We build low-voltage switchboards and want our own main switch for the 1600 A panels, because the bought breaker is now the dearest item in each panel.
Please design a three-pole draw-out air circuit breaker, complete with its fixed cradle and door frame.

1. We need 3,000 a year, at a factory cost of 1,500 euros or less.
2. Rating: 1600 A continuous in still air at 40 °C, 690 V AC, 50 Hz, 12 kV impulse. It breaks 50 kA at 415 V and closes onto 105 kA peak. IEC 60947-2 applies.
3. Room, with the breaker connected: 420 mm wide, 520 deep, 520 high, projecting front included. Mass 80 kg or less.
4. Shelf: four M10 bolts on 200 × 150 mm. Busbars: 50 mm wide, three at 85 mm pitch, in rows 160 and 300 mm above the shelf. Each has two M12 bolts, 20 and 60 mm from the bar's end.
5. Door: 2 mm sheet, with a cut-out of 274 × 378 centred 220 mm above the shelf. The hinge pin is in the sheet's front plane, 345 mm right of the cut-out's centre. The door must open whatever position the breaker is in. IP30 when shut.
6. Operators open and close it at the front or remotely, from 24 V DC, 10 A. It must be ready to close again within 7 s. If powered preparation fails, one person does it by hand within 15 s, with 150 N or less.
7. An open command always wins. Loss of the control supply opens it. Overload and short-circuit settings are adjustable.
8. Staff isolate it with the door shut, by way of a stage where only the controls are live. It can't be moved while closed. Three 6 mm padlocks lock it in position. Live copper is covered automatically once it is isolated.
9. Life: 8,000 operations without regreasing.
10. We are metalworkers and panel builders. We have no press that blanks steel over 3 mm, and our fitters assemble with hand tools.

# The design

**What 1600 A and 105 kA ask for**

Continuous current sets the copper. Blades and terminals of 50 × 20 mm carry 1600 / 1000 = 1.6 A/mm². A fault sets the forces. At 85 mm pitch, the 80 mm of terminal outside the rear wall feels 2×10⁻⁷ × 105,000² / 0.085 × 0.08 = 2.1 kN sideways. Bare terminals stand 85 − 50 = 35 mm apart, so laminate barriers go between them.

**Mechanism in front of the poles, not under them**

The pole housing is 337 mm high and the mechanism's plates are 294. Stacked, they need 631 mm and the room is 520. So the mechanism stands in front of the poles, the release coils stand over it, and the arc chutes open upward behind them. The cost is depth, and the depth still fits.

**Six fingers a pole, and one for the arc**

A single wide contact would touch at a few points and be blown off by the fault current. That repulsion grows with the square of the current at each touching place, so six parallel fingers need about a sixth of the total force. Each copper finger is 5 × 18 mm, and six give 540 mm² at 3.0 A/mm², or 3.9 beside the pivot holes. Two springs press each finger on with about 90 N. The finger reaches 56 mm below its pivot, and the contact is about 42 above it, so a fault's loop force on the longer tail presses the tip on.

A seventh finger, tipped with tungsten-copper, makes first and breaks last. Its arc runs up into twelve steel splitters, 2 mm thick at 6.2 mm pitch. The carrier swings 18° (0.31 rad) at 96 mm radius. Less the wipe, that opens about 27 mm.

**Closing from a charged spring**

Closing onto a fault must not depend on the operator's hand. A direct magnet is the simple answer. The three poles need an estimated 10 J in 30 ms, which is 333 W, or 14 A at 24 V before any losses. The supply gives 10 A. A spring charged slowly avoids this.

The closing spring has 7 mm wire, 44 mm outside diameter and 6.5 coils, at about 73 N/mm. It works from 0.5 to 2.3 kN over 24 mm: 1.4 kN × 0.024 m = 34 J. Two cams charge it through a driving lever. Their rise eases as the spring stiffens, which holds the peak torque to about 7.4 N·m before friction. At 120 mm up the hand lever that is about 62 N.

Each 56° stroke moves the ratchet three teeth, or 45°. Seven strokes pass the cams' peak at 312°, and the spring then runs them onto the closing latch. The motor turns the same shaft through 18:72 gears: 45 rpm / 4 = 67°/s, so 325° takes 4.8 s.

**Opening always wins**

The driving lever pushes a toggle past dead centre, and the toggle turns the pole shaft. The toggle's far end isn't fixed: it hangs on a hook held by a latch and a half shaft. Turning that shaft 14° drops the hook and the toggle collapses, whatever the closing side is doing. The red button, shunt trip, undervoltage release and trip actuator all push the same paddle. The undervoltage release is sprung to trip and held off by its coil, so losing the supply opens the breaker. Sensors round the load conductors feed the trip unit, and ten dials set it.

**Fifty millimetres with the door shut**

Each blade enters a cluster of sixteen sprung copper fingers. With 96 fingers gripping, I allow an estimated 1 kN to move the breaker, too much for one person to pull steadily. A crank on an M14 × 2 screw does it in 50 / 2 = 25 turns. At 36 mm the blades stand 18 mm clear of the clusters while the sliding control contacts still touch: the test stage. At 50 mm they are 32 mm clear.

A knob uncovers the crank's socket, and the same slide turns the trip shaft, so the breaker can't be racked while closed. Spears on the breaker's cheeks open two shutters, and springs close them as it leaves.

**One housing that carries everything**

A 4 mm steel box round the poles would take the forces, but it adds about 11 kg to an estimated 68, which leaves almost nothing of the allowance. Instead two SMC halves form the pole chambers and carry the mechanism, cheeks and chutes. They part through the carriers' pivot axis, so the carriers are laid in and need no bearing caps. A tongue in the joint lengthens the surface path between poles from 11 to 18 mm.

**Shapes for 3,000 a year**

- Mechanism plates, cheeks and rails are 3 to 8 mm steel. Most are beyond our press, so they are laser-cut and their pivots reamed or ground. Cams and the mechanism's latches are case-hardened; the driving lever's plates are 42CrMo4.
- Housing halves, carriers and the rear wall are compression moulded. Slender screw holes are drilled in a jig, because the charge would bend core pins.
- The cover, buttons and shutters are injection moulded.
- Copper fingers repeat 117 times a breaker, so they earn blanking tools.
- Flat insulation is cut from laminate sheet without tools.

The cost aim rules out four different release magnets: one can, bobbin and plunger serve all four. It also gives one cradle side for left and right, one shutter used both ways up, and one mould for both buttons.

**Bought parts**

Gear motor, freewheel, needle bearings, rubber buffers, current sensors, braids, display, microswitches, anti-pump relay, motor limiter (not in the model yet), clips, screws and the ready-joined sub-assemblies.

**Building order**

Fingers, springs and braids go into the carriers, and the poles into the rear half. The front half closes them with six M6 bolts. The mechanism is stacked on its left plate, closed with the right one, and screwed to the housing, where the carriers' links are pinned to its pole shaft. The racking cross shaft, cheeks, chutes, coils, trip unit and cover follow. The cradle is built separately. The breaker goes onto its rails and both slide in.

**Check against the brief**

1. Cost: not costed, so 1,500 euros isn't shown; it takes quotes and a costed parts list before release. Shared pieces, laser-cut plates and untooled laminate serve it.
2. Ratings: to be tested to IEC 60947-2, temperature rise and breaking above all.
3. Size: met, 398 × 472 × 472 mm in a room of 420 × 520 × 520, over the earth stud, stowed crank and barriers, and at most 418 wide or 492 deep as the crank's arm turns in its clips. Mass: estimated 68 kg of the 80 allowed, to be weighed.
4. Shelf and busbars: met. The floor's four 11 mm holes lie on 200 × 150 mm. The terminals are 50 mm wide at 85 mm pitch, 160 and 300 mm up, with 13.5 mm holes 20 and 60 mm from their ends.
5. Door: not shown, as only 0.5 mm is left; the frame also needs eight 6.5 mm holes in the sheet. Racked out, the nose's corner sweeps 478.5 mm from the hinge and the frame's opening is at 479. The tolerances of hinge, door, cradle and nose have to be added up, and the frame's opening widened if they come to more. Hinge play has to be tested. The rubber lip leaves 0.6 mm round the nose when connected and only 0.1 mm when racked out, so rubbing and IP30 are to be tested.
6. Recharge: 4.8 s by motor against 7, met by calculation. By hand, seven or eight strokes at one a second against 15 s, and about 70 N with friction against 150, met by calculation. Supply: 2.5 A for the motor, 4.7 A for a coil and 0.4 A for the trip unit make 7.6 A in service. When the supply returns, the undervoltage release's 4 A pull-in can replace its 0.3 A hold and make 11.3 A, before the motor's starting current, so the 10 A limit is missed. A limiter must keep the motor off during the pull-in, which leaves 8.8 A, and its start within 10 − 4.7 − 0.4 = 4.9 A; recharging with it is to be tested.
7. Loss of supply and settings: met by the layout; the undervoltage spring's force on the loaded trip shaft and the trip times to be tested. Opening priority: missed while the green button is held in. The anti-pump relay guards the electrical close command, not the green button, so the breaker closes again after each recharge, even onto a fault. The button's rod needs a let-off that allows one closing per press.
8. Isolation: met by the layout at 50 mm. On the cradle the crank would be behind the door, which would have to be opened beside a live breaker to reach it. So its clips are on the front of the door frame, 7 mm outside the sheet, and need no more holes in it. The shutters overlap their openings by 1.5 mm above and below. At the test stage they still stand about 13 mm open; if the buyer wants the copper covered there too, the racking travel must grow, as the blades then stand only 8 mm in front of the shutters, too little for a ramp that lifts them 25 mm. The hasp's 30 × 7 mm slot takes three shackles.
9. Life: to be tested.
10. Works: the press limit is met, as steel plate over 3 mm is laser-cut. Hand tools: missed for the sub-assemblies, whose rivets, spun pins, press fits, brazing and welding need bench machines. The sub-assemblies must be bought in ready joined, at a price still to be quoted. In final assembly the racking cranks outside the cheeks, the interlock slide's studs and the contact flag's pin would need a press if they were 0.03 mm oversize, so they slip in with 0.06 mm of play and retaining compound.

Risks that stay open:

- If the breaker is tripped while closing, the driving lever lands harder than usual, so the buffer's share of the spring's 34 J has to be worked out, and the buffer needs its own test.
- The padlocks stop racking, not closing.
- The blades reach only 7 mm of full thickness past the clusters' contact line, so the connected position must be held well. The play of screw, rails and latches has still to be summed against those 7 mm.

Open points, which the model below doesn't show yet:

- Needed before release: the green button's let-off, the motor's limiter, a source for the joined sub-assemblies, the costed parts list and the sum of the door's tolerances.

design.py (build123d, millimetres) builds the pieces and their assembly, and ends with product, the parts list, where each made piece names the folder of its shop programs. Its other words: bodies: what moves as one, the first standing still; joins: how the copies of a body hold; joints: a tree, each at 0 in the pose drawn; stops: copies that meet at the end of a range; loops: pins that close a linkage; couples: gears, screws, belts and cables; followers: pushed along until they touch; springs: their two ends; order: each copy with the way it comes from, and how far; show: about six seconds of the product at work; stands: false if it is held, hung or bolted down; mounted: what a wall, door or bench holds; along: threaded on before the wire is fixed; slings: cloth or cord fast to two bodies; part_of: the larger machine; yearly: how many are made in a year; spec: the ratings, loads, sizes and flows of such a product; drives: what moves each axis; tools: tool points with their payload; harnesses: wires and cables with their ends, holds and runs, cut to length. Part 1 of 7:

FILE: design.py
"""Draw-out air circuit breaker with cradle and door frame: 3 poles, 1600 A, 690 V, 50 kA."""

from math import acos, asin, atan2, cos, degrees, dist, pi, radians, sin, tan

from build123d import *

# y = 0 is the cover's face and z = 0 the cradle's underside. Points of the front are (x, z), points of the mechanism (y, z).

ADD, CUT, KEEP = Mode.ADD, Mode.SUBTRACT, Mode.INTERSECT
RIGHT, LEFT, REAR, FRONT, UP, DOWN = (1, 0, 0), (-1, 0, 0), (0, 1, 0), (0, -1, 0), (0, 0, 1), (0, 0, -1)
ORIGIN, BOTH = (0, 0), (-1, 1)


def polar(centre, radius, angle):
    return centre[0] + radius * cos(radians(angle)), centre[1] + radius * sin(radians(angle))


def heading(start, end):
    return degrees(atan2(end[1] - start[1], end[0] - start[0]))


def swung(point, centre, angle):
    return polar(centre, dist(point, centre), heading(centre, point) + angle)


def seen_from(origin, point):
    return point[0] - origin[0], point[1] - origin[1]


def meet(a, reach_a, b, reach_b, hand):
    """Where a link from a meets a link from b: left (1) or right (-1) of the line from a to b."""
    span = dist(a, b)
    return polar(a, reach_a, heading(a, b) + hand * degrees(acos((reach_a**2 + span**2 - reach_b**2) / (2 * reach_a * span))))


def stretch(x, a, seat_a, b, seat_b):
    """The ends of a spring that lies in the plane x between two round seats."""
    return (x, *polar(a, seat_a, heading(a, b))), (x, *polar(b, seat_b, heading(b, a)))


def latch_tip(axis, release, off):
    """Radius and angle of a latch's tip where it rests against a half shaft, that far off the shaft's axis."""
    span = dist(axis, release)
    return span - 0.15, heading(axis, release) - degrees(asin(off / span))


# ---- Fits and standard parts
DRAFT = 0.6  # degrees, on mouldings
RUN, TIGHT, SNUG, END_PLAY = 0.06, 0.03, 0.08, 0.2  # off a running shaft, onto one pressed in metal or in plastics, beside a link
RIVET_HEAD, WELD_GAP = 1, 0.2  # depth of a spun head; play of a cut hole on the shaft that it is welded to
CLEAR = {3: 3.4, 4: 4.5, 5: 5.5, 6: 6.6, 8: 9, 10: 11, 2.9: 3.2, 3.5: 4, 4.2: 4.6, 4.8: 5.3}
PILOT = {2.9: 2.3, 3.5: 2.8, 4.2: 3.4, 4.8: 3.8}  # for thread-forming screws
E_CLIP = {4: (9, 0.7), 6: (12, 0.7), 8: (16, 1), 9: (18.5, 1.1), 12: (23, 1.3)}  # DIN 6799, groove: outside, thickness
M3_WASHER = (3.2, 7, 0.5)  # ISO 7089
SPRING_PIN_D, SPRING_PIN_L, SPRING_PIN_WALL, SPRING_PIN_CHAMFER, SPRING_PIN_SLOT = 3, 20, 0.6, 0.6, 0.36  # ISO 8752
MICROSWITCH_L, MICROSWITCH_H, MICROSWITCH_T = 27.8, 15.9, 10.3  # size V3
MICROSWITCH_HOLE, MICROSWITCH_HX, MICROSWITCH_HY = 3.1, 22.2, 10.3
MICROSWITCH_PLUNGER, MICROSWITCH_FREE = 6.3, 10.75  # the plunger's tip, from the body's middle
MICROSWITCH_TAB, MICROSWITCH_TAB_T, MICROSWITCH_TAB_L = 4.8, 0.5, 8
STANDOFF_M, STANDOFF_PITCH, STANDOFF_L, STANDOFF_STUD, STANDOFF_AF, STANDOFF_DEPTH = 4, 0.7, 30, 8, 7, 8
AXLE_CAP_D, AXLE_CAP_H, AXLE_CAP_T, AXLE_CAP_SPRING, AXLE_CAP_TEETH = 19.5, 7.4, 0.4, 0.3, 6
NEEDLE_BEARING_BORE, NEEDLE_BEARING_OD, NEEDLE_BEARING_L = 12, 16, 10  # HK1210
NEEDLE_BEARING_NEEDLE, NEEDLE_BEARING_N, NEEDLE_BEARING_WALL = 1.5, 22, 0.5

# ---- Front cover and door frame
NOSE_HALF, NOSE_LOW, NOSE_TOP, WALL = 120, 50, 390, 3
NOSE_MID = (NOSE_LOW + NOSE_TOP) / 2
BULGE = ((0, 136), (-8, 96), (-1, 48))  # the apron's arc, (y, z)
SEAM_W, SEAM_DEEP = 1, 1.2
COIL_WINDOWS, COIL_WINDOW_W, COIL_WINDOW_Z = (-79.5, -17.5, 44.5), 17, (374.5, 384.5)
UNIT_FIELD = (-110.5, -45.5, 144.5, 291.5)  # x0, x1, z0, z1
LABEL_FIELD = (-41.5, 41.5, 213.5, 263.5)
RESET_FIELD, RESET_AT = (-37.5, -10.5, 199.5, 211.5), (-22, 205.5)
BEZEL_FLANGE = (WALL + 0.1, WALL + 1.3)
COUNTER_FIELD = (-4, 41.5, 200.5, 211)
LOCK_FIELD, ROUND_FIELD, KNOCK_OUT_FIELD = (-58, -38, 308, 369), (87, 107, 131.5, 151.5), (87, 107, 60, 119)
FLAG_FIELDS = ((-36, -13.5, 157.5, 172.5), (9, 31.5, 157.5, 172.5))
BUTTON_X, BUTTON_Z, BUTTON_W, BUTTON_H, BUTTON_STROKE = (-24, 21.5), 279.5, 25.5, 26.5, 8
BUTTON_SLEEVE = BUTTON_STROKE + 1.5
RECESS_X, RECESS_Z, RECESS_DEEP = (45, 65), (68, 293), 23
STRIP_Z = (63, 101)
POINTER_X, POINTER_Z = -105.5, (92, 82, 72)  # connected, test, disconnected
KNOB_AT, KNOB_D, KNOB_THROW, KNOB_TURN = (-76, 74), 12, 7.5, 196
KNOB_PIN = polar(KNOB_AT, KNOB_THROW, KNOB_TURN / 2)  # it stops past dead centre at both ends
KNOB_RING, KNOB_RING_Y = 1.5, -2.3  # an O-ring that keeps it where it is set
SOCKET_AT, SOCKET_W = (-57, 87.5), 14
HASP_HALF, HASP_Z, HASP_PULL = 22, (81, 86), 12
FRAME_Y, DOOR_Y, DOOR_T, GASKET_LIP, GASKET_BEAD = 52, 59, 2, 1, 5
FRAME_W, FRAME_H, FRAME_R, OPENING_W, OPENING_H = 320, 424, 28, 268, 366  # the opening swings past the racked-out nose
FRAME_SCREWS = [(s * x, NOSE_MID + t * z) for s in BOTH for t in BOTH for x, z in ((147, 110), (75, 199))]
FRAME_SPIGOT, FRAME_WASHER = DOOR_T - 0.1, (3.2, 9, 0.8)  # the bosses locate it in the door's holes
RIB_T, RIB_H, RIB_BESIDE_UNIT = 1.8, 6, UNIT_FIELD[1] + 4.5  # behind the cover's face
DOOR_HINGE, DOOR_SWING = (345, DOOR_Y), 100  # the switchboard's hinge line, (x, y)

# ---- Case and poles
POLE_PITCH = 85
POLES = (-POLE_PITCH, 0, POLE_PITCH)
CASE_Y, SPLIT_Y, CASE_BACK = 150, 200, 276
CASE_HALF, CASE_LOW, CASE_TOP, CHAMBER_HALF, RIB = 140, 88, 425, 37, 12
BOLT_RIBS, SCREW_RIBS = (95, 405), (125, 208, 337)  # heights of the ribs that take through bolts and screws
RIB_X = 133
CASE_BOLTS = [(s * RIB_X, z) for s in BOTH for z in BOLT_RIBS] + [(s * 29, BOLT_RIBS[0]) for s in BOTH]
COVER_SCREWS = [(s * RIB_X, z) for s in BOTH for z in SCREW_RIBS[::2]]
CHEEK_SCREWS = [(y, z) for y in (184, 255) for z in SCREW_RIBS]
LINE_Z, LOAD_Z, BAR_W, BAR_T = 300, 160, 50, 20
ROW_MID = (LINE_Z + LOAD_Z) / 2
LINE_SEAT, LOAD_SEAT, BLADE_TIP = 264, 238, 314  # y of the walls that the conductors' heads sit on
HEAD_T, HEAD_H, HEAD_SCREW_X, HEAD_SCREW_Z = 12, 54, 14, 19
TIP_T, BLADE_LEAD = 3, (5, 2.5)
CONTACT_Y = LINE_SEAT - HEAD_T - TIP_T
CARRIER_AXIS, CARRIER_LUG, FINGER_AXIS = (SPLIT_Y, 204), (172, 290), (209, 264)  # pivoted this high, a finger is pressed on by a fault's loop force
CARRIER_HOLES = ((seen_from(CARRIER_AXIS, CARRIER_LUG), 8, 10), (seen_from(CARRIER_AXIS, FINGER_AXIS), 7.95, 70))
FINGER_T, FINGER_W, FINGER_PITCH, FINGER_WIPE, ARCING_WIPE = 5, 18, 7.5, 5.5, 8.5  # wipes in degrees
FINGER_X = [k * FINGER_PITCH for k in range(-3, 4)]
MAIN_X, ARCING_Z = [x for x in FINGER_X if x], LINE_Z + HEAD_SCREW_Z  # the middle finger is the arcing one
FINGER_TAIL, POCKET_Z, POCKET_FLOOR = 56, (88, 97), -16  # pockets from the carrier's axis
POCKETS = [(x, z) for x in MAIN_X for z in POCKET_Z] + [(0, POCKET_Z[0])]
BRAID_T, BRAID_SLIT, BRAID_WASHER = 15, 0.6, (8.4, 18, 2)
CHUTE_Y, CHUTE_LOW, CHUTE_HALF, CHUTE_WALL = (178, LINE_SEAT), 332, 33, 2.5
SPLITTER_Y, SPLITTER_T, SPLITTER_TABS = [186 + 6.2 * k for k in range(12)], 2, ((352, 364), (390, 402))
FILTER_Z, FILTER_T, FILTER_SLOT = 415, 2, (206, 236)
TONGUE_W, TONGUE_H, TONGUE_PLAY = 4, 3.5, 0.15  # they locate the halves, and give the joint 18 of creepage between poles
TONGUES = [(s * x - TONGUE_W / 2, s * x + TONGUE_W / 2, *z) for s in BOTH for x in (POLE_PITCH / 2, 126.5) for z in ((116, 192), (216, 420))]
CHUTE_SCREW_Y = (172, 270)
SENSOR_SCREWS = [(s * POLE_PITCH / 2, z) for s in BOTH for z in (120, 192)]
LEADS_AT = (-POLE_PITCH / 2, 109)  # the sensors' leads pass through the wall between two poles

# ---- Mechanism
PLATE_IN, PLATE_T = 36, 4
PLATE_OUT = PLATE_IN + PLATE_T
FLANGE_X = 56
FACE_PLATE_Y, FACE_PLATE_T, FACE_PLATE_TABS = 20, 3, ((246, 258), (299, 309))
CAM_AXIS, LEVER_AXIS, HOOK_AXIS, POLE_AXIS = (54, 130), (84, 178), (46, 250), (128, 280)
TRIP_AXIS, CLOSE_AXIS, FLAG_AXIS = (80, 313), (102, 313), (21, 165)
CAM_X, CAM_T, CAM_PEAK, ROLLER_D, ROLLER_REST = 19.5, 6, 39.5, 19, 25
CAM_JIG_HOLES = [polar(ORIGIN, 22, angle) for angle in (165, 270)]
CAM_RISE, CHARGED, CAUGHT = (12, 312), 325, 362  # the cam's turn while it lifts, where the closing latch holds it, and where the catch plate does
CAM_RUN_DOWN = 0.8  # its fall past the peak, as a share of its mean rise: the spring turns it with 8 N m
CLOSING_BUFFER, CLOSING_BUFFER_X = (22, 32, 40, 18), -10.5  # bore, core, sleeve, length
OPENING_BUFFER, BUFFER_GRIP = (14, 24, 28, 8), 0.6
NEEDLE_BEARING_X, NEEDLE_RUN = (-44, 30), 0.01  # on the trip shaft, which is ground h6
LEVER_X, LEVER_T, LEVER_ARM = 12, 5, 40
ROLLER_AT = meet(LEVER_AXIS, LEVER_ARM, CAM_AXIS, ROLLER_REST, -1)
LEVER_SWING = (heading(LEVER_AXIS, ROLLER_AT) - heading(LEVER_AXIS, meet(LEVER_AXIS, LEVER_ARM, CAM_AXIS, CAM_PEAK + ROLLER_D / 2, -1))) % 360
SPRING_PIN_AT = polar(LEVER_AXIS, LEVER_ARM, LEVER_SWING / 2)
KICKER_AT, KICKER_D = polar(LEVER_AXIS, 58, 71), 14
SPRING_Y, SEAT_Z, SEAT_T, SPRING_ROLLER_D, SPRING_SPIGOT, HEAD_HIGH = 123, 73, 16, 16, 29, 15
SPRING_STROKE = 2 * LEVER_ARM * sin(radians(LEVER_SWING / 2))
SEAT_SCREWS = [(SPRING_Y + s * 12, SEAT_Z - SEAT_T / 2) for s in BOTH]
INNER_T, OUTER_X, OUTER_T = 6, 3.5, 4  # every knuckle is one inner plate between two outer ones
KNUCKLE = OUTER_X + OUTER_T + END_PLAY
POLE_SHAFT_D, POLE_ARM, POLE_SWING, SPRING_ARM_X, FLAG_ARM_X = 20, 34, 50, 42.5, -30
TOGGLE_ARM_ANGLE, POLE_ARM_ANGLE, FLAG_ARM_ANGLE = 205, 72, 290
TOGGLE_TOP, TOGGLE_TOP_CLOSED = (polar(POLE_AXIS, POLE_ARM, TOGGLE_ARM_ANGLE - a) for a in (0, POLE_SWING))
ARM_TIP, ARM_TIP_CLOSED = (polar(POLE_AXIS, POLE_ARM, POLE_ARM_ANGLE - a) for a in (0, POLE_SWING))
POLE_LINK = dist(ARM_TIP, CARRIER_LUG)
CARRIER_SWING = heading(CARRIER_AXIS, CARRIER_LUG) - heading(CARRIER_AXIS, meet(CARRIER_AXIS, dist(CARRIER_AXIS, CARRIER_LUG), ARM_TIP_CLOSED, POLE_LINK, -1))
LOWER_LINK, UPPER_LINK, HOOK_ARM, HOOK_RIM, HOOK_SWING, HOOK_OVERRUN = 34, 46, 52, 44, 36, 3
HOOK_RESET, HOOK_NOSE_R = 0.7, 5  # its spring draws it this far past the latch, until its nose meets the face plate
HOOK_NOSE = swung((FACE_PLATE_Y + FACE_PLATE_T + HOOK_NOSE_R, HOOK_AXIS[1] + 28), HOOK_AXIS, -HOOK_RESET)
ANCHOR_SET = meet(HOOK_AXIS, HOOK_ARM, TOGGLE_TOP_CLOSED, LOWER_LINK + UPPER_LINK - 0.55, -1)
KNEE_CLOSED = meet(ANCHOR_SET, LOWER_LINK, TOGGLE_TOP_CLOSED, UPPER_LINK, 1)  # 4.6 past dead centre
KNEE_STOP_SET = polar(polar(ANCHOR_SET, 22, heading(ANCHOR_SET, KNEE_CLOSED)), 13.05, heading(ANCHOR_SET, KNEE_CLOSED) + 90)
ANCHOR, KNEE_STOP = (swung(p, HOOK_AXIS, -HOOK_SWING) for p in (ANCHOR_SET, KNEE_STOP_SET))
KNEE = meet(ANCHOR, LOWER_LINK, TOGGLE_TOP, UPPER_LINK, -1)
HOOK_FALLEN = heading(HOOK_AXIS, ANCHOR) - HOOK_OVERRUN
NOTCH_ANGLE, NOTCH_RAKE, LATCH_ARM, LATCH_ROLLER_D, LATCH_PIN_D = 62, 10, 32, 16, 6
LATCH_ROLLER_SET = polar(HOOK_AXIS, HOOK_RIM - 1, NOTCH_ANGLE)
LATCH_AXIS = polar(LATCH_ROLLER_SET, LATCH_ARM, NOTCH_ANGLE + 90)
LATCH_ROLLER = meet(HOOK_AXIS, HOOK_RIM + LATCH_ROLLER_D / 2, LATCH_AXIS, LATCH_ARM, -1)
LATCH_LIFT = heading(LATCH_AXIS, LATCH_ROLLER) - heading(LATCH_AXIS, LATCH_ROLLER_SET)
TRIP_LATCH_EYE = polar(LATCH_AXIS, 27, -52)  # as latched
RELEASE_D, RELEASE_TURN, RELEASE_FLAT = 12, 14, 4  # the half shafts
TRIP_LATCH_TIP, CLOSING_LATCH_TIP = latch_tip(LATCH_AXIS, TRIP_AXIS, RELEASE_D / 2 + 0.05), latch_tip(LEVER_AXIS, CLOSE_AXIS, RELEASE_D / 2 + 0.2)
PADDLE_T, PADDLE_LEG, PADDLE_L, PADDLE_EYE = 1.5, 7, 36, 24  # a paddle's leg, from its shaft's axis
PADDLE_TOP, FACE_PLATE_EYE_Z = RELEASE_FLAT + PADDLE_T, TRIP_AXIS[1] - PADDLE_EYE
TRIP_SCREWS, CLOSE_SCREWS = (-72, -24), (21.5, 47)
TRIP_CLIPS = ((NEEDLE_BEARING_X[0] + NEEDLE_BEARING_L + END_PLAY, 1), (NEEDLE_BEARING_X[1] - END_PLAY, -1))
CLOSE_CLIPS = ((-PLATE_OUT - END_PLAY, -1), (END_PLAY - PLATE_IN, 1))
CLOSING_LATCH_X, CLOSING_LATCH_TURN, CLOSING_TAIL_ANGLE, STOP_ARM_X, STOP_ARM = 31.6, 5, 78, 30.5, 30
CATCH_X, HEEL_R = -CLOSING_LATCH_X - OUTER_T, dist(polar(CAM_AXIS, STOP_ARM, CAUGHT - CHARGED), LEVER_AXIS) - 4
LEVER_SHAFT_D, HOOK_AXLE_D, LATCH_AXLE_D = 16, 10, 8  # they take the closing blow, and have no groove between the side plates
LEVER_SPACER = (LEVER_X + LEVER_T + END_PLAY, CLOSING_LATCH_X - END_PLAY)  # from x to x
HOOK_SPACER, LATCH_SPACER = ((x, PLATE_IN - 0.1) for x in (KNUCKLE, INNER_T / 2 + END_PLAY))
HEEL_ANGLE = heading(LEVER_AXIS, meet(LEVER_AXIS, HEEL_R, CAM_AXIS, STOP_ARM + 4.3, 1))
POSTS = ((30, 63), polar(polar(HOOK_AXIS, 24, HOOK_FALLEN), 16.1, HOOK_FALLEN - 90), (132, 337))  # the second stops the hook
OPEN_STOP = polar(polar(POLE_AXIS, 22, TOGGLE_ARM_ANGLE), 24.55, TOGGLE_ARM_ANGLE + 90)
HOOK_STUD, LATCH_STUD, STUD_D, STUD_HEAD, STUD_L = (70, 292), (138, 232), 4, 6.5, 6.4
LATCH_STOP = polar(polar(LEVER_AXIS, 28, CLOSING_TAIL_ANGLE), 11.5, CLOSING_TAIL_ANGLE - 90)
LATCH_EYE = polar(polar(LEVER_AXIS, 57, CLOSING_TAIL_ANGLE), 9, CLOSING_TAIL_ANGLE - 90)
FLAG_R, FLAG_TAIL = 17, polar(FLAG_AXIS, 33, 66)
FLAG_ARM_TIP = polar(POLE_AXIS, POLE_ARM, FLAG_ARM_ANGLE)
FLAG_HUBS, FLAG_ARC = ((-32, -24), (9, 17)), (108, 206)
FLAG_CLIPS = sorted([(x + way * END_PLAY, way) for hub in (*FLAG_HUBS, (PLATE_IN, -PLATE_IN)) for x, way in zip(hub, BOTH)])

# ---- Charging by hand and by motor
GRIP_X, GRIP_TOP, GRIP_BACK, GRIP_R = (46, 63), 272, 21, 52
HANDLE_X, HANDLE_T, HANDLE_STROKE = 54, 4, 56
GRIP_SCREWS = ((12, 252), (13, 160))
RATCHET_X, RATCHET_T, RATCHET_ROOT, RATCHET_TIP, RATCHET_PITCH, RATCHET_TEETH, FIRST_TOOTH = 41.3, 12, 25, 28, 15, 19, -62
PAWL_T, PAWL_PIVOT, PAWL_EYE, PAWL_STUD = 4, polar(ORIGIN, 37, -38), (39, -24), (40, 2)  # about the cam shaft, the pawl's tip at 0 degrees
PAWL_X, PAWL_ANGLE, PAWL_LIFT = (41.3, 49.2), (FIRST_TOOTH + 44.5, FIRST_TOOTH - 8), (0, -4.7)  # holding pawl, driving pawl
PAWL_AXES, PAWL_STUDS = ([polar(CAM_AXIS, dist(ORIGIN, p), heading(ORIGIN, p) + a) for a in PAWL_ANGLE] for p in (PAWL_PIVOT, PAWL_STUD))
PAWL_EYES = [polar(p, dist(PAWL_PIVOT, PAWL_EYE), heading(PAWL_PIVOT, PAWL_EYE) + a + lift) for p, a, lift in zip(PAWL_AXES, PAWL_ANGLE, PAWL_LIFT)]
HANDLE_STOP, HANDLE_STUD = polar(CAM_AXIS, 38, 46), polar(CAM_AXIS, 38, 90)
GEAR_X, GEAR_T, GEAR_MODULE, WHEEL_TEETH, PINION_TEETH, BACKLASH = 69.5, 10, 1.25, 72, 18, 0.12
FREEWHEEL_D, FREEWHEEL_BORE, FREEWHEEL_W, KEY_L = 35, 15, 11, 10
FREEWHEEL_X = GEAR_X + GEAR_T - FREEWHEEL_W
SHAFT_KEY, WHEEL_KEY = (5, 3, 5.6), (2, 2, 16.9)  # DIN 6885: width, height, and the underside's distance from the axis
MOTOR_AXIS = polar(CAM_AXIS, GEAR_MODULE * (WHEEL_TEETH + PINION_TEETH) / 2, 90)
MOTOR_PLATE_X, MOTOR_PLATE_T = 81, 3
MOTOR_X = MOTOR_PLATE_X + MOTOR_PLATE_T
MOTOR_POSTS = ((110, 100), (112, 160), (72, 228))
MOTOR_SCREWS = [(y, z) for y in (-21, 21) for z in (-3, 19)]  # from the motor's shaft
SWITCH_HOLES = [(s * MICROSWITCH_HX / 2 - MICROSWITCH_PLUNGER, -s * MICROSWITCH_HY / 2 - MICROSWITCH_FREE) for s in BOTH]  # from the plunger's tip
SWITCH_PRESS = 1.6
LIMIT_CAM_R, LIMIT_CAM_T, LIMIT_STEP = 14, 9, 2.8  # the switches drop off the step at 320 degrees
LIMIT_END = MOTOR_X + 1 + 2 * LIMIT_CAM_T + END_PLAY
LIMIT_AT = polar(CAM_AXIS, LIMIT_CAM_R - SWITCH_PRESS, -90)
AUXILIARY_AT = polar(POLE_AXIS, POLE_SHAFT_D / 2 - SWITCH_PRESS, 180)
LIMIT_SCREWS = [(LIMIT_AT[0] + y, LIMIT_AT[1] + z) for y, z in SWITCH_HOLES]
AUXILIARY_SCREWS = [(AUXILIARY_AT[0] + z, AUXILIARY_AT[1] - y) for y, z in SWITCH_HOLES]
RELAY_AT, RELAY_SIZE, RELAY_FLANGE, RELAY_HOLES, RELAY_LUG = (70, 65), (29, 13, 30), 2, ((-19, 0), (19, 0)), 5
RELAY_PINS = {"A1": (-11, 3.5), "A2": (-11, -3.5), "COM": (0, 0), "NO": (5.5, 0), "NC": (11, 0)}
RELAY_SCREWS = [(RELAY_AT[0] + y, RELAY_AT[1] + z) for y, z in RELAY_HOLES]

# ---- Release coils
SHELF_Z, SHELF_T, BAR_SCREWS, SHELF_SCREWS = 326, 3, ((18, 319), (31, 319)), ((-18, 24), (18, 24))
COIL_Z, COIL_D, COIL_H, COIL_STROKE, COIL_ARM = SHELF_Z + SHELF_T, 30, 36, 6.25, 27
COILS = [(x, TRIP_AXIS[0] - COIL_ARM) for x in (COIL_WINDOWS[0], -48.5, COIL_WINDOWS[1])] + [(COIL_WINDOWS[2], CLOSE_AXIS[0] - COIL_ARM)]  # undervoltage, trip actuator, shunt trip, closing
COIL_PIN = COIL_Z - TRIP_AXIS[1] - PADDLE_TOP  # the push pin stands out this far at rest
COIL_END, COIL_BORE, COIL_NECK_D, COIL_NECK_TOP, COIL_SPIGOT = 3, 12, 16, COIL_H + 8.5, 2.5
PLUNGER_TOP, PLUNGER_GAP, PIN_BORE = COIL_NECK_TOP - COIL_END, 0.15, 3.2
PIN_LAND, PIN_TIGHT = 4, 0.015  # the push pin is pressed into this length of the plunger, H7/s6
WINDING_D, LEAD_BUSH_D, LEAD_BUSH_HEAD, LEADS_OUT = 24.4, 6, (8, 2), (REAR, REAR, REAR, LEFT)
PRONG_W, PRONG_T, PRONG_L = 5, 2.6, 21  # a fork in the cap straddles each bush, and keeps its can from turning
CAP_SCREW = (13, 60)

# ---- Trip unit
UNIT_Y, UNIT_SPLIT, UNIT_BACK, UNIT_WALL, BOARD_Y, BOARD_T = 0.5, 24, 44, 2, 12, 1.6
UNIT_RIM, PLUG_WINDOW, UNIT_PLUGS = 0.25, (-96, -60, 247, 273), ((-78, 266), (-78, 254))
DISPLAY_FIELD = (-103, -55, 244, 272)
KEY_X, KEY_W, KEY_Z = [-97.4 + 13.6 * k for k in range(4)], 11.4, (225.5, 238.5)
DIALS = [(x, z) for z in (214, 197, 180) for x in (-98.5, -79, -62)] + [(-79, 162)]
LAMPS = [(-89.3, z) for z in (220, 203, 186)] + [(-100.7, 162), (-95, 162)]
TEST_SOCKET_AT, SEAL_BOSS_AT = (-62, 162), (-58, 281.5)
SEAL_TABS = ((-107, 278), (-107, 158))
BOARD_SCREWS = ((-100, 279), (-70, 279), (-89, 171), (-52, 172))
UNIT_SCREWS = [(x, z) for x in (-98, -50) for z in (149, 287)]
BRACKET_SCREWS = ((64, 190), (64, 270))

# ---- Racking gear
RACK_TRAVEL, TEST_TRAVEL, LEAD_D, LEAD_PITCH, CRANK = 50, 36, 14, 2, 36
CROSS_AXIS, CROSS_D, CROSS_JOURNAL, NUT_AT = (200, 28), 25, 20, (66, SOCKET_AT[1])
CRANK_SWING = 2 * degrees(asin(RACK_TRAVEL / 2 / CRANK))
CRANK_ANGLE = 90 + CRANK_SWING / 2
CRANK_PIN = polar(CROSS_AXIS, CRANK, CRANK_ANGLE)
BLOCK_Y, BLOCK_SCREWS = (26, 46), ((36, 77), (36, 98))
COLLAR_PIN_Y, COLLAR_END, SQUARE, SQUARE_Y = BLOCK_Y[1] + 3.8, BLOCK_Y[1] + 7.5, 7.2, (8.5, 19)
LEAD_THREAD = (COLLAR_END + 2 * LEAD_PITCH, NUT_AT[0] + RACK_TRAVEL + 14)
INDICATOR_AXIS = (143, 93.3)
SLIDE_Y, SLIDE_T, SLIDE_X, SLIDE_STUDS = 6, 1.5, -40.8, ((17, 120), (17, 228))
SLIDE_LOW, SLIDE_STRIP, SLIDE_TAB = 72, (11, 23), (16, 98.5)
POSITION_X, POSITION_T, POSITION_SWING, POSITION_NOTCH = -78, 2, 6.5, 6.6
POSITION_JAW = (SLIDE_TAB[0] - 4.5, SLIDE_TAB[1])
TEST_PIN = polar(CROSS_AXIS, CRANK, 90 - degrees(asin((TEST_TRAVEL - RACK_TRAVEL / 2) / CRANK)))
NUT_TEST = polar(TEST_PIN, dist(NUT_AT, CRANK_PIN), 180 - degrees(asin((NUT_AT[1] - TEST_PIN[1]) / dist(NUT_AT, CRANK_PIN))))
NUT_POSITIONS = (NUT_AT, NUT_TEST, polar(NUT_AT, RACK_TRAVEL, 0))  # connected, test, disconnected
CHEEK_T = 3
CHEEK_OUT = CASE_HALF + CHEEK_T
CRANK_X, CRANK_T = CHEEK_OUT + 0.3, 6
BASE_SCREWS = ((175, 73), (235, 73))

# ---- Cradle
CRADLE_Y, CRADLE_HALF, CRADLE_TOP, CRADLE_T, HOOD_T = 66, 160, 466, 3, 3
CRADLE_OUT = CRADLE_HALF + CRADLE_T
WALL_Y, CRADLE_BACK, WALL_Z = 344, 356, (50, 460)
RAIL_X, RAIL_T, RAIL_TOP, DRAW_TRAVEL, WHEEL_D = 151.5, 8, 44, 165, 24
RAIL_STUDS, TIE_AXIS, THRUST_AXIS = ((92, 22), (160, 22)), (74, 20), (345, 22)
RAIL_ROLLER_D, RAIL_BUSH, FORK_TOP = 20, (12, 10, 8), 67.5
WHEELS, WHEEL_STUD_HEX = [(y, RAIL_TOP + WHEEL_D / 2) for y in (129, 260)], (15, 4.5)
RAIL_LATCH_X, RAIL_LATCH_T, RAIL_LATCH_LIFT = 134, 8, 1.9
RAIL_CATCH, RAIL_CATCH_AT, RAIL_CATCH_SCREWS = 30, (124, 81), ((-7, 0), (7, 0))
CATCH_SCREWS = [(s * RAIL_CATCH_AT[0] + x, RAIL_CATCH_AT[1] + y) for s in BOTH for x, y in RAIL_CATCH_SCREWS]
FLOOR_RIVETS = [(y, 22) for y in (215, 275, 335)]
HOOD_Y, HOOD_SCREWS = 112, [(y, 450) for y in (140, 225, 310)]
LINER_T, LINER_SCREWS = 4, [(s * 140, y) for s in BOTH for y in (150, 272)]
BARRIER_T, BARRIER_FIELD = 4, (CRADLE_BACK - 8, 450, 85, 375)
WALL_SCREWS = [(336, z) for z in (80, 190, 300, 410)]
KEEPER_Y, KEEPER_L, KEEPER_HOLES = (110, 240), 80, ((-25, 78), (25, 78))
KEEPER_SCREWS = [(middle + y, z) for middle in KEEPER_Y for y, z in KEEPER_HOLES]
BAFFLE_Y, BAFFLE_T, BAFFLE_TAB = 180, 4, 448
BASE_HOLES = [(s * 100, y) for s in BOTH for y in (160, 310)]  # four M10 bolts into the switchboard
TERMINAL_Y, CLUSTER_Y, CLUSTER_REACH, CLUSTER_PIN_Z, CAGE_T = (322, 436), 316, 14, 12.8, 2
CLUSTER_X, CLUSTER_T, CLUSTER_BACK = [6.2 * (k - 3.5) for k in range(8)], 6, 23
TERMINAL_RIVET, CLUSTER_RIVET = 5, 4
CAGE_SCREWS = [(s * 14, t * 36) for t in BOTH for s in BOTH]
CLUSTERS = [(x, z) for z in (LINE_Z, LOAD_Z) for x in POLES]
SHUTTER_Y, SHUTTER_T, SHUTTER_TRAVEL, SHUTTER_PEG_Z, SHUTTER_PEG_D, SHUTTER_HOOK = 286, 3, 25, 8, 8, (134, 70)
MASK_Y, MASK_T, MASK_X = 289.3, 3, 122
MASK_SCREWS = [(s * MASK_X, ROW_MID + t * z) for t in (1, -1) for s in BOTH for z in (38, 62)]
WAYS, WAY_W, WAY_BOSS = [12 * (k - 7.5) for k in range(16)], 6.3, 4
PLUG_Y, PLUG_Z, BLOCK_FACE_Y, BLOCK_Z, WAY_EAR_X = 119, (411, 439), 88, (446, 466), 108
PLUG_SCREW_Z, BLOCK_SCREW_Z, LEAF_SCREW_Z, INSERT = PLUG_Z[0] + 10, BLOCK_Z[0] + 14, BLOCK_Z[0] + 7, (3, 4, 6)
BLOCK_EARS, TERMINAL_COVER_T = [(s * WAY_EAR_X, BLOCK_Z[0] + 8) for s in BOTH], 2
TERMINAL_COVER_Y = HOOD_Y - 3 - STANDOFF_L
EARTH_Z, EARTH_FINGERS, EARTH_PITCH, EARTH_BOLT = 166, 6, 10, (300, 110)
EARTH_SCREWS = [(243, EARTH_Z + 2 * k * EARTH_PITCH) for k in (-1, 0, 1)]
STRAP_AT, STRAP_W, STRAP_T = (142, 77), 20, 2
CRANK_CLIPS, HAND_CRANK_D, HAND_CRANK_R, HAND_CRANK_LEGS, HAND_CRANK_SQUARE = ((148, 170), (148, 270)), 10, 16, (190, 70, 90), (7, 12)  # the clips are on the door frame's front
CLIP_REACH, CRANK_GRIP, AXLE_CAP_DEEP = 14, (20, 10.2, 70), 4.8
HAND_CRANK_AT, HAND_CRANK_WAY = (CRANK_CLIPS[0][0], FRAME_Y - CLIP_REACH, 120), -45  # its arm points forward and away from the nose
CRANK_END = (*polar(HAND_CRANK_AT, HAND_CRANK_LEGS[1], HAND_CRANK_WAY), HAND_CRANK_AT[2] + sum(HAND_CRANK_LEGS[::2]))

# ---- Wiring
TIE_SLOT, TIE_BRIDGE = (5, 2.5), 5  # a cable tie goes round a bridge of sheet
SHELF_BACK, SHELF_TIES = 110, (-88, -50, 50)
MOTOR_TIES, TIE_MOUNTS, TIE_MOUNT_H = ((96.5, 290), (97, 205), (97, 135)), ((-98, 165), (-98, 232), (-80, 284)), 4
GROMMET_AT, GROMMET_D = (62, 240), 7

# ---- Springs: wire, outside diameter, active coils, free length; then their ends as fitted
CLOSING_SPRING, CLOSING_ENDS = (7, 44, 6.5, 101), [(0, SPRING_Y, z) for z in (SEAT_Z, SPRING_PIN_AT[1] - SPRING_ROLLER_D / 2 - HEAD_HIGH)]
OPENING_SPRING, OPENING_ENDS = (1.8, 14, 22, 65), [stretch(s * 53, LEVER_AXIS, 6, TOGGLE_TOP, 4) for s in BOTH]
CONTACT_SPRING = (0.9, 5, 9, 18.2)
CONTACT_ENDS = [[(pole + x, SPLIT_Y + y, CARRIER_AXIS[1] + z) for y in (POCKET_FLOOR, 0)] for pole in POLES for x, z in POCKETS]
HOOK_SPRING, HOOK_ENDS = (0.9, 7, 28, 36), stretch(32, HOOK_STUD, STUD_HEAD / 2, KNEE_STOP, 4)
LATCH_SPRING, LATCH_ENDS = (0.45, 5, 30, 21), stretch(33, LATCH_STUD, STUD_D / 2, LATCH_EYE, 4)
RESET_SPRING, RESET_ENDS = (0.6, 5, 16, 17.5), stretch(0, HOOK_AXIS, 5, swung(TRIP_LATCH_EYE, LATCH_AXIS, LATCH_LIFT), 4)
TRIP_SPRING, TRIP_ENDS = (0.55, 5, 80, 52), stretch(BUTTON_X[0], (FACE_PLATE_Y + FACE_PLATE_T, FACE_PLATE_EYE_Z), 0.1, swung((TRIP_AXIS[0] + PADDLE_LEG, FACE_PLATE_EYE_Z), TRIP_AXIS, RELEASE_TURN), 0.55)
CLOSE_SPRING, CLOSE_ENDS = (0.55, 5, 86, 56), stretch(BUTTON_X[1], (FACE_PLATE_Y + FACE_PLATE_T, FACE_PLATE_EYE_Z), 0, (CLOSE_AXIS[0] - PADDLE_LEG - PADDLE_T, FACE_PLATE_EYE_Z), 0)
BUTTON_SPRING, BUTTON_ENDS = (1.1, 13, 4, 24), [((x, FACE_PLATE_Y, BUTTON_Z), (x, 2, BUTTON_Z)) for x in BUTTON_X]
HANDLE_SPRING, HANDLE_ENDS = (0.7, 7, 46, 42), stretch(62, MOTOR_POSTS[1], 5, HANDLE_STUD, STUD_HEAD / 2)
PAWL_SPRING, PAWL_ENDS = (0.45, 4, 22, 16), [stretch(x + PAWL_T / 2, stud, STUD_D / 2, eye, 3.5) for x, stud, eye in zip(PAWL_X, PAWL_STUDS, PAWL_EYES)]
COIL_SPRING, COIL_SEATS = (0.4, 5.5, 8, 18), (4, 12 + COIL_STROKE)  # seats from the pole piece's outer face
UNDERVOLTAGE_SPRING = (0.7, 6, 6.5, 17.2)
SHUTTER_SPRING = (0.7, 6, 125, 100)
SHUTTER_ENDS = [[(s * SHUTTER_HOOK[0], SHUTTER_Y - 3.7, ROW_MID + t * (SHUTTER_HOOK[1] + SHUTTER_TRAVEL - 2)) for t in BOTH] for s in BOTH]


# ---- Sketch planes and features
def side(x):
    return Plane.YZ.offset(x)


def front(y):
    """Its normal points to the front."""
    return Plane.XZ.offset(-y)


def level(z):
    return Plane.XY.offset(z)


def grown(area, by):
    return area[0] - by, area[1] + by, area[2] - by, area[3] + by


def around(centre, width, height):
    return centre[0] - width / 2, centre[0] + width / 2, centre[1] - height / 2, centre[1] + height / 2


def discs(d, *centres, mode=ADD):
    with Locations(*centres):
        Circle(d / 2, mode=mode)


def field(u0, u1, v0, v1, r=0, mode=ADD):
    """A rectangle by its edges; with r it is rounded, up to a slot or a disc."""
    width, height = abs(u1 - u0), abs(v1 - v0)
    with Locations(((u0 + u1) / 2, (v0 + v1) / 2)):
        if r <= 0:
            Rectangle(width, height, mode=mode)
        elif 2 * r < min(width, height) - 0.01:
            RectangleRounded(width, height, r, mode=mode)
        elif abs(width - height) < 0.01:
            Circle(width / 2, mode=mode)
        else:
            SlotOverall(max(width, height), min(width, height), rotation=90 * (height > width), mode=mode)


def outline(*corners, r=0, mode=ADD):
    """A polygon with its corners rounded by r, or by their own third number."""
    points = [c[:2] for c in corners]
    if sum(a[0] * b[1] - a[1] * b[0] for a, b in zip(points, points[1:] + points[:1])) < 0:
        points.reverse()
    shape = Face(Wire.make_polygon(points))
    for corner in corners:
        if radius := corner[2] if len(corner) > 2 else r:
            shape = shape.fillet_2d(radius, [shape.vertices().sort_by_distance((*corner[:2], 0))[0]])
    add(shape, mode=mode)


def web(a, radius_a, b, radius_b, mode=ADD):
    """Two round ends and the tangents between them: an arm, a link or a slot."""
    way, spread = heading(a, b), degrees(acos((radius_a - radius_b) / dist(a, b)))
    a1, a2, b1, b2 = (polar(p, r, way + s * spread) for p, r in ((a, radius_a), (b, radius_b)) for s in BOTH)
    add(Face(Wire([Edge.make_line(a1, b1), Edge.make_three_point_arc(b1, polar(b, radius_b, way), b2),
                   Edge.make_line(b2, a2), Edge.make_three_point_arc(a2, polar(a, -radius_a, way), a1)])), mode=mode)


def folded(thickness, radius, *line):
    """The section of a bent sheet about its middle line, with that inside radius."""
    ways = [heading(a, b) for a, b in zip(line, line[1:])]
    faces = {1: [], -1: []}
    for point, before, after in zip(line, ways[:1] + ways, ways + ways[-1:]):
        bend = (after - before + 180) % 360 - 180
        for hand, corners in faces.items():
            corner = polar(point, thickness / 2 / cos(radians(bend / 2)), before + bend / 2 + 90 * hand)
            corners.append((*corner, 0 if bend == 0 else radius if bend * hand > 0 else radius + thickness))
    outline(*faces[1], *reversed(faces[-1]))


def sector(inner, outer, start, end, mode=ADD):
    i0, i1, i2, o0, o1, o2 = (polar(ORIGIN, r, a) for r in (inner, outer) for a in (start, (start + end) / 2, end))
    add(Face(Wire([Edge.make_line(i0, o0), Edge.make_three_point_arc(o0, o1, o2), Edge.make_line(o2, i2), Edge.make_three_point_arc(i2, i1, i0)])), mode=mode)


def tie_slots(centre, upright, *hands):
    """Slots beside the bridge at centre, for a bundle that runs upright or level."""
    for hand in hands:
        field(*around(polar(centre, hand * (TIE_BRIDGE + TIE_SLOT[1]) / 2, 0 if upright else 90), *TIE_SLOT[::-1 if upright else 1]), r=1, mode=CUT)


def keyed_hole(d, across, mode=CUT):
    """A hole for a shaft with two flats, which lie above and below."""
    angle = degrees(asin(across / d))
    p = [polar(ORIGIN, d / 2, a) for a in (-angle, 0, angle, 180 - angle, 180, 180 + angle)]
    add(Face(Wire([Edge.make_three_point_arc(*p[:3]), Edge.make_line(p[2], p[3]), Edge.make_three_point_arc(*p[3:]), Edge.make_line(p[5], p[0])])), mode=mode)


def gear_outline(teeth, phase):
    """Involute teeth of 20 degrees, one of them centred at the angle phase."""
    pitch = GEAR_MODULE * teeth / 2
    base, root, tip = pitch * cos(radians(20)), pitch - 1.25 * GEAR_MODULE, pitch + GEAR_MODULE

    def half(radius):
        roll = acos(min(base / radius, 1))
        return degrees((pi * GEAR_MODULE / 2 - BACKLASH / 2) / (2 * pitch) + tan(radians(20)) - radians(20) - tan(roll) + roll)

    radii, edges = (max(base, root), pitch, tip), []
    for k in range(teeth):
        middle = phase + 360 * k / teeth
        rise, fall = ([polar(ORIGIN, r, middle + s * half(r)) for r in (root, *radii)] for s in BOTH)
        edges += [Edge.make_three_point_arc(*rise[1:]), Edge.make_line(rise[3], fall[3]), Edge.make_three_point_arc(*fall[:0:-1]),
                  Edge.make_line(fall[0], polar(ORIGIN, root, middle + 360 / teeth - half(root)))]
        if base > root:
            edges += [Edge.make_line(*rise[:2]), Edge.make_line(*fall[:2])]
    add(Face(Wire.combine(edges)[0]))


def block(x0, x1, y0, y1, z0, z1, mode=ADD):
    with Locations(((x0 + x1) / 2, (y0 + y1) / 2, (z0 + z1) / 2)):
        Box(abs(x1 - x0), abs(y1 - y0), abs(z1 - z0), mode=mode)


def pegs(plane, d, depth, *centres, draft=0, mode=ADD):
    """Round features from a plane, along its normal (against it for a negative depth), narrowing by the draft."""
    far = d / 2 - abs(depth) * tan(radians(draft))
    with Locations(*[plane.location * Pos(*c, depth / 2) * Rot(180 * (depth < 0), 0, 0) for c in centres]):
        Cone(d / 2, far, abs(depth), mode=mode) if draft else Cylinder(d / 2, abs(depth), mode=mode)


def holes(plane, d, depth, *centres, draft=0):
    pegs(plane, d, depth, *centres, draft=draft, mode=CUT)


def cored(plane, d, depth, *centres):
    """Moulded holes, which have their size at half their depth."""
    holes(plane, d + abs(depth) * tan(radians(DRAFT)), depth, *centres, draft=DRAFT)


def countersunk(plane, thread, depth, *centres):
    """Clearance holes for ISO 10642 heads."""
    holes(plane, CLEAR[thread], depth, *centres)
    holes(plane, 2.24 * thread, 0.62 * thread * depth / abs(depth), *centres, draft=45)


def rivet_heads(plane, d, way, *centres, mode=ADD):
    """The flush head of a tail that is spun over, or its countersink."""
    pegs(plane, d + 2 * RIVET_HEAD, way * RIVET_HEAD, *centres, draft=45, mode=mode)


def ease(sketch, radius):
    """Rounds the inside corners of a plate's outline."""
    face = sketch.face()
    fillet([v for v in face.outer_wire().vertices() if sum(face.is_inside(polar((v.X, v.Y), 0.1, a)) for a in range(5, 360, 20)) > 10], radius)


def drafted(plane, area, depth, r=0, draft=DRAFT, root=0, mode=ADD):
    """A block or pocket from a plane, narrowing by the draft; r rounds its corners and root the edges of its far end."""
    lean = abs(depth) * tan(radians(draft))
    with BuildSketch(plane, mode=Mode.PRIVATE) as near:
        field(*area, r)
    with BuildSketch(plane.offset(depth), mode=Mode.PRIVATE) as far:
        field(*grown(area, -lean), r and r - lean)
    body = loft([near.sketch, far.sketch], ruled=True, mode=Mode.PRIVATE)
    add(body.fillet(root, body.faces().sort_by(Axis(plane.origin, plane.z_dir * depth))[-1].edges()) if root else body, mode=mode)


def turned(start, *steps, bore=0, edge=0.3, axis=Axis.X):
    """A turned body along an axis from start; each step is (diameter, where it ends). Both ends are chamfered."""
    corners, position = [], start
    for d, end in steps:
        corners += [(position, d / 2), (end, d / 2)]
        position = end
    if edge:
        first, last = corners[0][1], corners[-1][1]
        corners = [(start, first - edge), (start + edge, first), *corners[1:-1], (position - edge, last), (position, last - edge)]
    across = Vector(UP) if axis != Axis.Z else Vector(RIGHT)
    section = Face(Wire.make_polygon([axis.direction * a + across * r for a, r in [(start, bore / 2), *corners, (position, bore / 2)]]))
    revolve(section, axis)


def groove(d, clip, face, way=1):
    """The two steps of a shaft of diameter d that end in an E-clip's groove, which runs from face that way."""
    low, high = sorted((face, face + way * (E_CLIP[clip][1] + 0.05)))
    return (d, low), (clip, high)


def flats(x0, x1, across):
    for s in BOTH:
        block(x0, x1, -20, 20, s * across / 2, s * 20, CUT)


def link(length, radius, thickness, hole):
    with BuildPart() as part:
        with BuildSketch(side(0)):
            web(ORIGIN, radius, (length, 0), radius)
            discs(hole, ORIGIN, (length, 0), mode=CUT)
        extrude(amount=thickness)
    return part.part


def ring(outside, bore, length, edge=0.3):
    with BuildPart() as part:
        turned(0, (outside, length), bore=bore, edge=edge)
    return part.part


def coil_spring(sizes, length):
    wire, outside = sizes[:2]
    with BuildPart() as part:
        turned(0, (outside, length), bore=outside - 2 * wire, edge=0, axis=Axis.Z)
    return part.part


# ---- Standard parts
def make_screw(kind, d, length):
    """cap (ISO 4762), button (ISO 7380), pan (ISO 7045), sunk (ISO 10642), hex (ISO 4017), tapping or hex tapping (ISO 1479)."""
    with BuildPart() as screw:
        point = 0.8 * d if "tapping" in kind else 0.1 * d
        pegs(level(0), d, point - length, ORIGIN)
        pegs(level(point - length), d, -point, ORIGIN, draft=26.5 if "tapping" in kind else 45)
        top = {"cap": d, "button": 0.55 * d, "pan": 0.8 * d, "sunk": 0, "hex": 0.625 * d + 0.3, "tapping": 0.83 * d, "hex tapping": 0.625 * d}[kind]
        if kind == "cap":
            pegs(level(0), {3: 5.5, 4: 7, 5: 8.5, 6: 10, 8: 13}[d], top, ORIGIN)
        elif kind == "sunk":
            pegs(level(0), 2.24 * d, -0.62 * d, ORIGIN, draft=45)
        elif "hex" in kind:
            with BuildSketch():
                RegularPolygon({4.8: 4, 6: 5, 8: 6.5}[d], 6, major_radius=False)
            extrude(amount=top)
        else:
            head = {3: 5.6, 6: 10.5, 8: 14}.get(d, 1.9 * d)
            rim = top * (0.25 if kind == "button" else 0.55)
            pegs(level(0), head, rim, ORIGIN)
            pegs(level(rim), head, top - rim, ORIGIN, draft=43)
        if "hex" not in kind:
            with BuildSketch(level(top)):
                RegularPolygon(0.3 * d, 6, major_radius=False)
            extrude(amount=-0.4 * d, mode=CUT)
    return screw.part


def make_nut(d, thin=False):
    across, height = {6: (10, 5.2), 8: (13, 4 if thin else 6.8)}[d]
    with BuildPart() as nut:
        with BuildSketch():
            RegularPolygon(across / 2, 6, major_radius=False)
            discs(d, ORIGIN, mode=CUT)
        extrude(amount=height)
    return nut.part


def make_washer(bore, outside, thickness):
    with BuildPart() as washer:
        turned(0, (outside, thickness), bore=bore, edge=0, axis=Axis.Z)
    return washer.part


def make_insert():
    thread, outside, length = INSERT
    with BuildPart() as insert:
        turned(-length, (outside, 0), bore=thread, edge=0, axis=Axis.Z)
    return insert.part


def make_standoff():
    up, down = (Align.CENTER, Align.CENTER, Align.MIN), (Align.CENTER, Align.CENTER, Align.MAX)
    with BuildPart() as standoff:
        Cylinder(0.59 * STANDOFF_AF, STANDOFF_L, align=up)
        chamfer(standoff.edges().filter_by(GeomType.CIRCLE), 0.08 * STANDOFF_AF)  # turned ends, which cut the hexagon's corners
        with BuildSketch():
            RegularPolygon(STANDOFF_AF / 2, 6, major_radius=False, rotation=30)
        extrude(amount=STANDOFF_L, mode=KEEP)
        with Locations((0, 0, STANDOFF_L)):
            Cylinder(STANDOFF_M / 2, STANDOFF_DEPTH, align=down, mode=CUT)  # female thread, at its major diameter
        Cylinder(STANDOFF_M / 2 - 0.65 * STANDOFF_PITCH, 1.5 * STANDOFF_PITCH, align=down)  # undercut
        with Locations((0, 0, -1.5 * STANDOFF_PITCH)):
            Cylinder(STANDOFF_M / 2, STANDOFF_STUD - 1.5 * STANDOFF_PITCH, align=down)  # stud
        chamfer(standoff.edges().group_by(Axis.Z)[0], 0.6 * STANDOFF_PITCH)
    return standoff.part


def axle_cap_dome(r, h):
    """A short straight rim below, a ball's cap above."""
    rise = 0.65 * AXLE_CAP_H
    ball = (r * r + rise * rise) / (2 * rise)
    with BuildPart() as dome:
        with Locations((0, 0, h / 2)):
            Cylinder(r, h)
        with Locations((0, 0, h - ball)):
            Sphere(ball, mode=KEEP)
    return dome.part


def make_axle_cap_washer():
    edge, rise, bore = AXLE_CAP_D / 2 - AXLE_CAP_T, 0.07 * AXLE_CAP_D, HAND_CRANK_D - SNUG
    with BuildPart() as washer:
        with Locations((0, 0, rise / 2 + AXLE_CAP_SPRING)):
            Cone(edge, bore / 2, rise)  # dished, so that its teeth bite when pulled
        with Locations((0, 0, AXLE_CAP_SPRING / 2)):
            Cylinder(edge, AXLE_CAP_SPRING)
        with Locations((0, 0, rise / 2)):
            Cone(edge - 0.3, bore / 2 - 0.3, rise, mode=CUT)
        Cylinder(bore / 2, 4 * rise + 4, mode=CUT)
        with PolarLocations(HAND_CRANK_D / 2 + AXLE_CAP_D * 0.03, AXLE_CAP_TEETH):
            Box(AXLE_CAP_D * 0.12, HAND_CRANK_D * 0.1 + 0.4, 4 * rise + 4, mode=CUT)  # slots between the teeth
    return washer.part


def make_axle_cap():
    with BuildPart() as cap:
        add(axle_cap_dome(AXLE_CAP_D / 2, AXLE_CAP_H))
        add(axle_cap_dome(AXLE_CAP_D / 2 - AXLE_CAP_T, AXLE_CAP_H - AXLE_CAP_T), mode=CUT)
    return cap.part


def make_clip(size):
    outside, thickness = E_CLIP[size]
    with BuildPart() as clip:
        with BuildSketch():
            discs(outside, ORIGIN)
            discs(size, ORIGIN, mode=CUT)
            field(0, outside, -0.3 * size, 0.3 * size, mode=CUT)
        extrude(amount=thickness)
    return clip.part


def make_spring_pin():
    with BuildPart() as pin:
        with Locations((0, 0, -SPRING_PIN_L / 2)):
            Cylinder(SPRING_PIN_D / 2, SPRING_PIN_L)
            chamfer(pin.edges().filter_by(GeomType.CIRCLE), SPRING_PIN_CHAMFER, 0.5 * SPRING_PIN_WALL)
            Cylinder(SPRING_PIN_D / 2 - SPRING_PIN_WALL, SPRING_PIN_L, mode=Mode.SUBTRACT)
        with Locations((0, -SPRING_PIN_D / 2, -SPRING_PIN_L / 2)):
            Box(SPRING_PIN_SLOT, SPRING_PIN_D, SPRING_PIN_L, mode=Mode.SUBTRACT)
    return pin.part


def make_rivet(d, grip, flush=False):
    with BuildPart() as rivet:
        pegs(level(0), d, -grip, ORIGIN)
        pegs(level(0), 1.75 * d, 0.6 * d, ORIGIN, draft=42)
        if flush:
            rivet_heads(level(-grip), d, 1, ORIGIN)
        else:
            pegs(level(-grip), 1.75 * d, -0.6 * d, ORIGIN, draft=42)
    return rivet.part


# ---- Front cover, door frame and what sits in them
def before_face(depth):
    """All that lies in front of the cover's face, moved in by depth."""
    arc = [(y + depth, z) for y, z in BULGE]
    with BuildPart() as room:
        with BuildSketch(side(-CASE_HALF)):
            with BuildLine():
                ThreePointArc(*arc)
                Polyline(arc[2], (arc[2][0], 30), (-30, 30), (-30, 410), (depth, 410), arc[0])
            make_face()
        extrude(amount=2 * CASE_HALF)
    return room.part

def nose(inset):
    """The cover's outer body, or with an inset the room inside it."""
    lean = CASE_Y * tan(radians(DRAFT))
    with BuildPart() as body:
        drafted(front(CASE_Y), grown((-NOSE_HALF, NOSE_HALF, NOSE_LOW, NOSE_TOP), lean - inset), CASE_Y + 12, r=6.5 - inset)
        add(before_face(inset), mode=CUT)
        fillet([e for e in body.edges() if e.bounding_box().max.Y < inset + 1 and abs(e.center().Z - BULGE[0][1]) > 1], 1.5 if inset else 4.5)
    return body.part


def lever_recess(wall):
    """The charging lever's recess, whose floor slopes out at the bottom, or with a wall the trough round it."""
    with BuildPart() as recess:
        with BuildSketch(front(-10)):
            field(*grown((*RECESS_X, *RECESS_Z), wall + 0.1), r=2 + wall)
        with BuildSketch(front(RECESS_DEEP + wall)):
            field(*grown((*RECESS_X, RECESS_Z[0] + 14, RECESS_Z[1]), wall - 0.3), r=1.6 + wall)
        loft(ruled=True)
        if wall:
            add(before_face(1.5), mode=CUT)
    return recess.part


def cover_seams():
    """The seams of the fascia's panels, the rim of its knock-out and the position scale's ticks."""
    edge, left, right = NOSE_HALF + 2, UNIT_FIELD[1], RECESS_X[0] + 1
    lines = [(-edge, edge, 321), (-edge, edge, 295), (left, right, 212.3), (left, right, 173.6), (-edge, -101, 357), (-edge, -101, 329)]
    lines += [(-edge, right, z) for z in STRIP_Z] + [(POINTER_X + 8, POINTER_X + 16, z) for z in POINTER_Z]
    with BuildPart() as seams:
        with BuildSketch(front(2)):
            for x0, x1, z in lines:
                field(x0, x1, z - SEAM_W / 2, z + SEAM_W / 2)
            field(*KNOCK_OUT_FIELD, r=10)
            field(*grown(KNOCK_OUT_FIELD, -SEAM_W), r=10, mode=CUT)
            field(*around((POINTER_X, POINTER_Z[1]), 9, 27), r=1)
            discs(3, *[(SOCKET_AT[0] + s * SOCKET_W / 2, 76) for s in BOTH])
        extrude(amount=14)
        add(before_face(SEAM_DEEP), mode=KEEP)
    return seams.part


def cover_notch():
    """The control wires' way out"""
    with BuildPart() as notch:
        drafted(front(CASE_Y), (-30, 30, NOSE_TOP - 6, NOSE_TOP + 6), 38)
    return notch.part


def cover_ribs():
    """They stiffen the face between its windows"""
    edge, left, right, low, high = NOSE_HALF - 2, RECESS_X[0] - 1, RECESS_X[1] + 1, UNIT_FIELD[2] - 4.5, RECESS_Z[1] + 8
    lying = ((-edge, edge, high), (-edge, left, low), (right, edge, 187), (right, edge, 244))
    upright = ((RIB_BESIDE_UNIT, low, high), (85, high, NOSE_TOP - 2))
    return [(x0, x1, z - RIB_T / 2, z + RIB_T / 2) for x0, x1, z in lying] + [(x - RIB_T / 2, x + RIB_T / 2, z0, z1) for x, z0, z1 in upright]
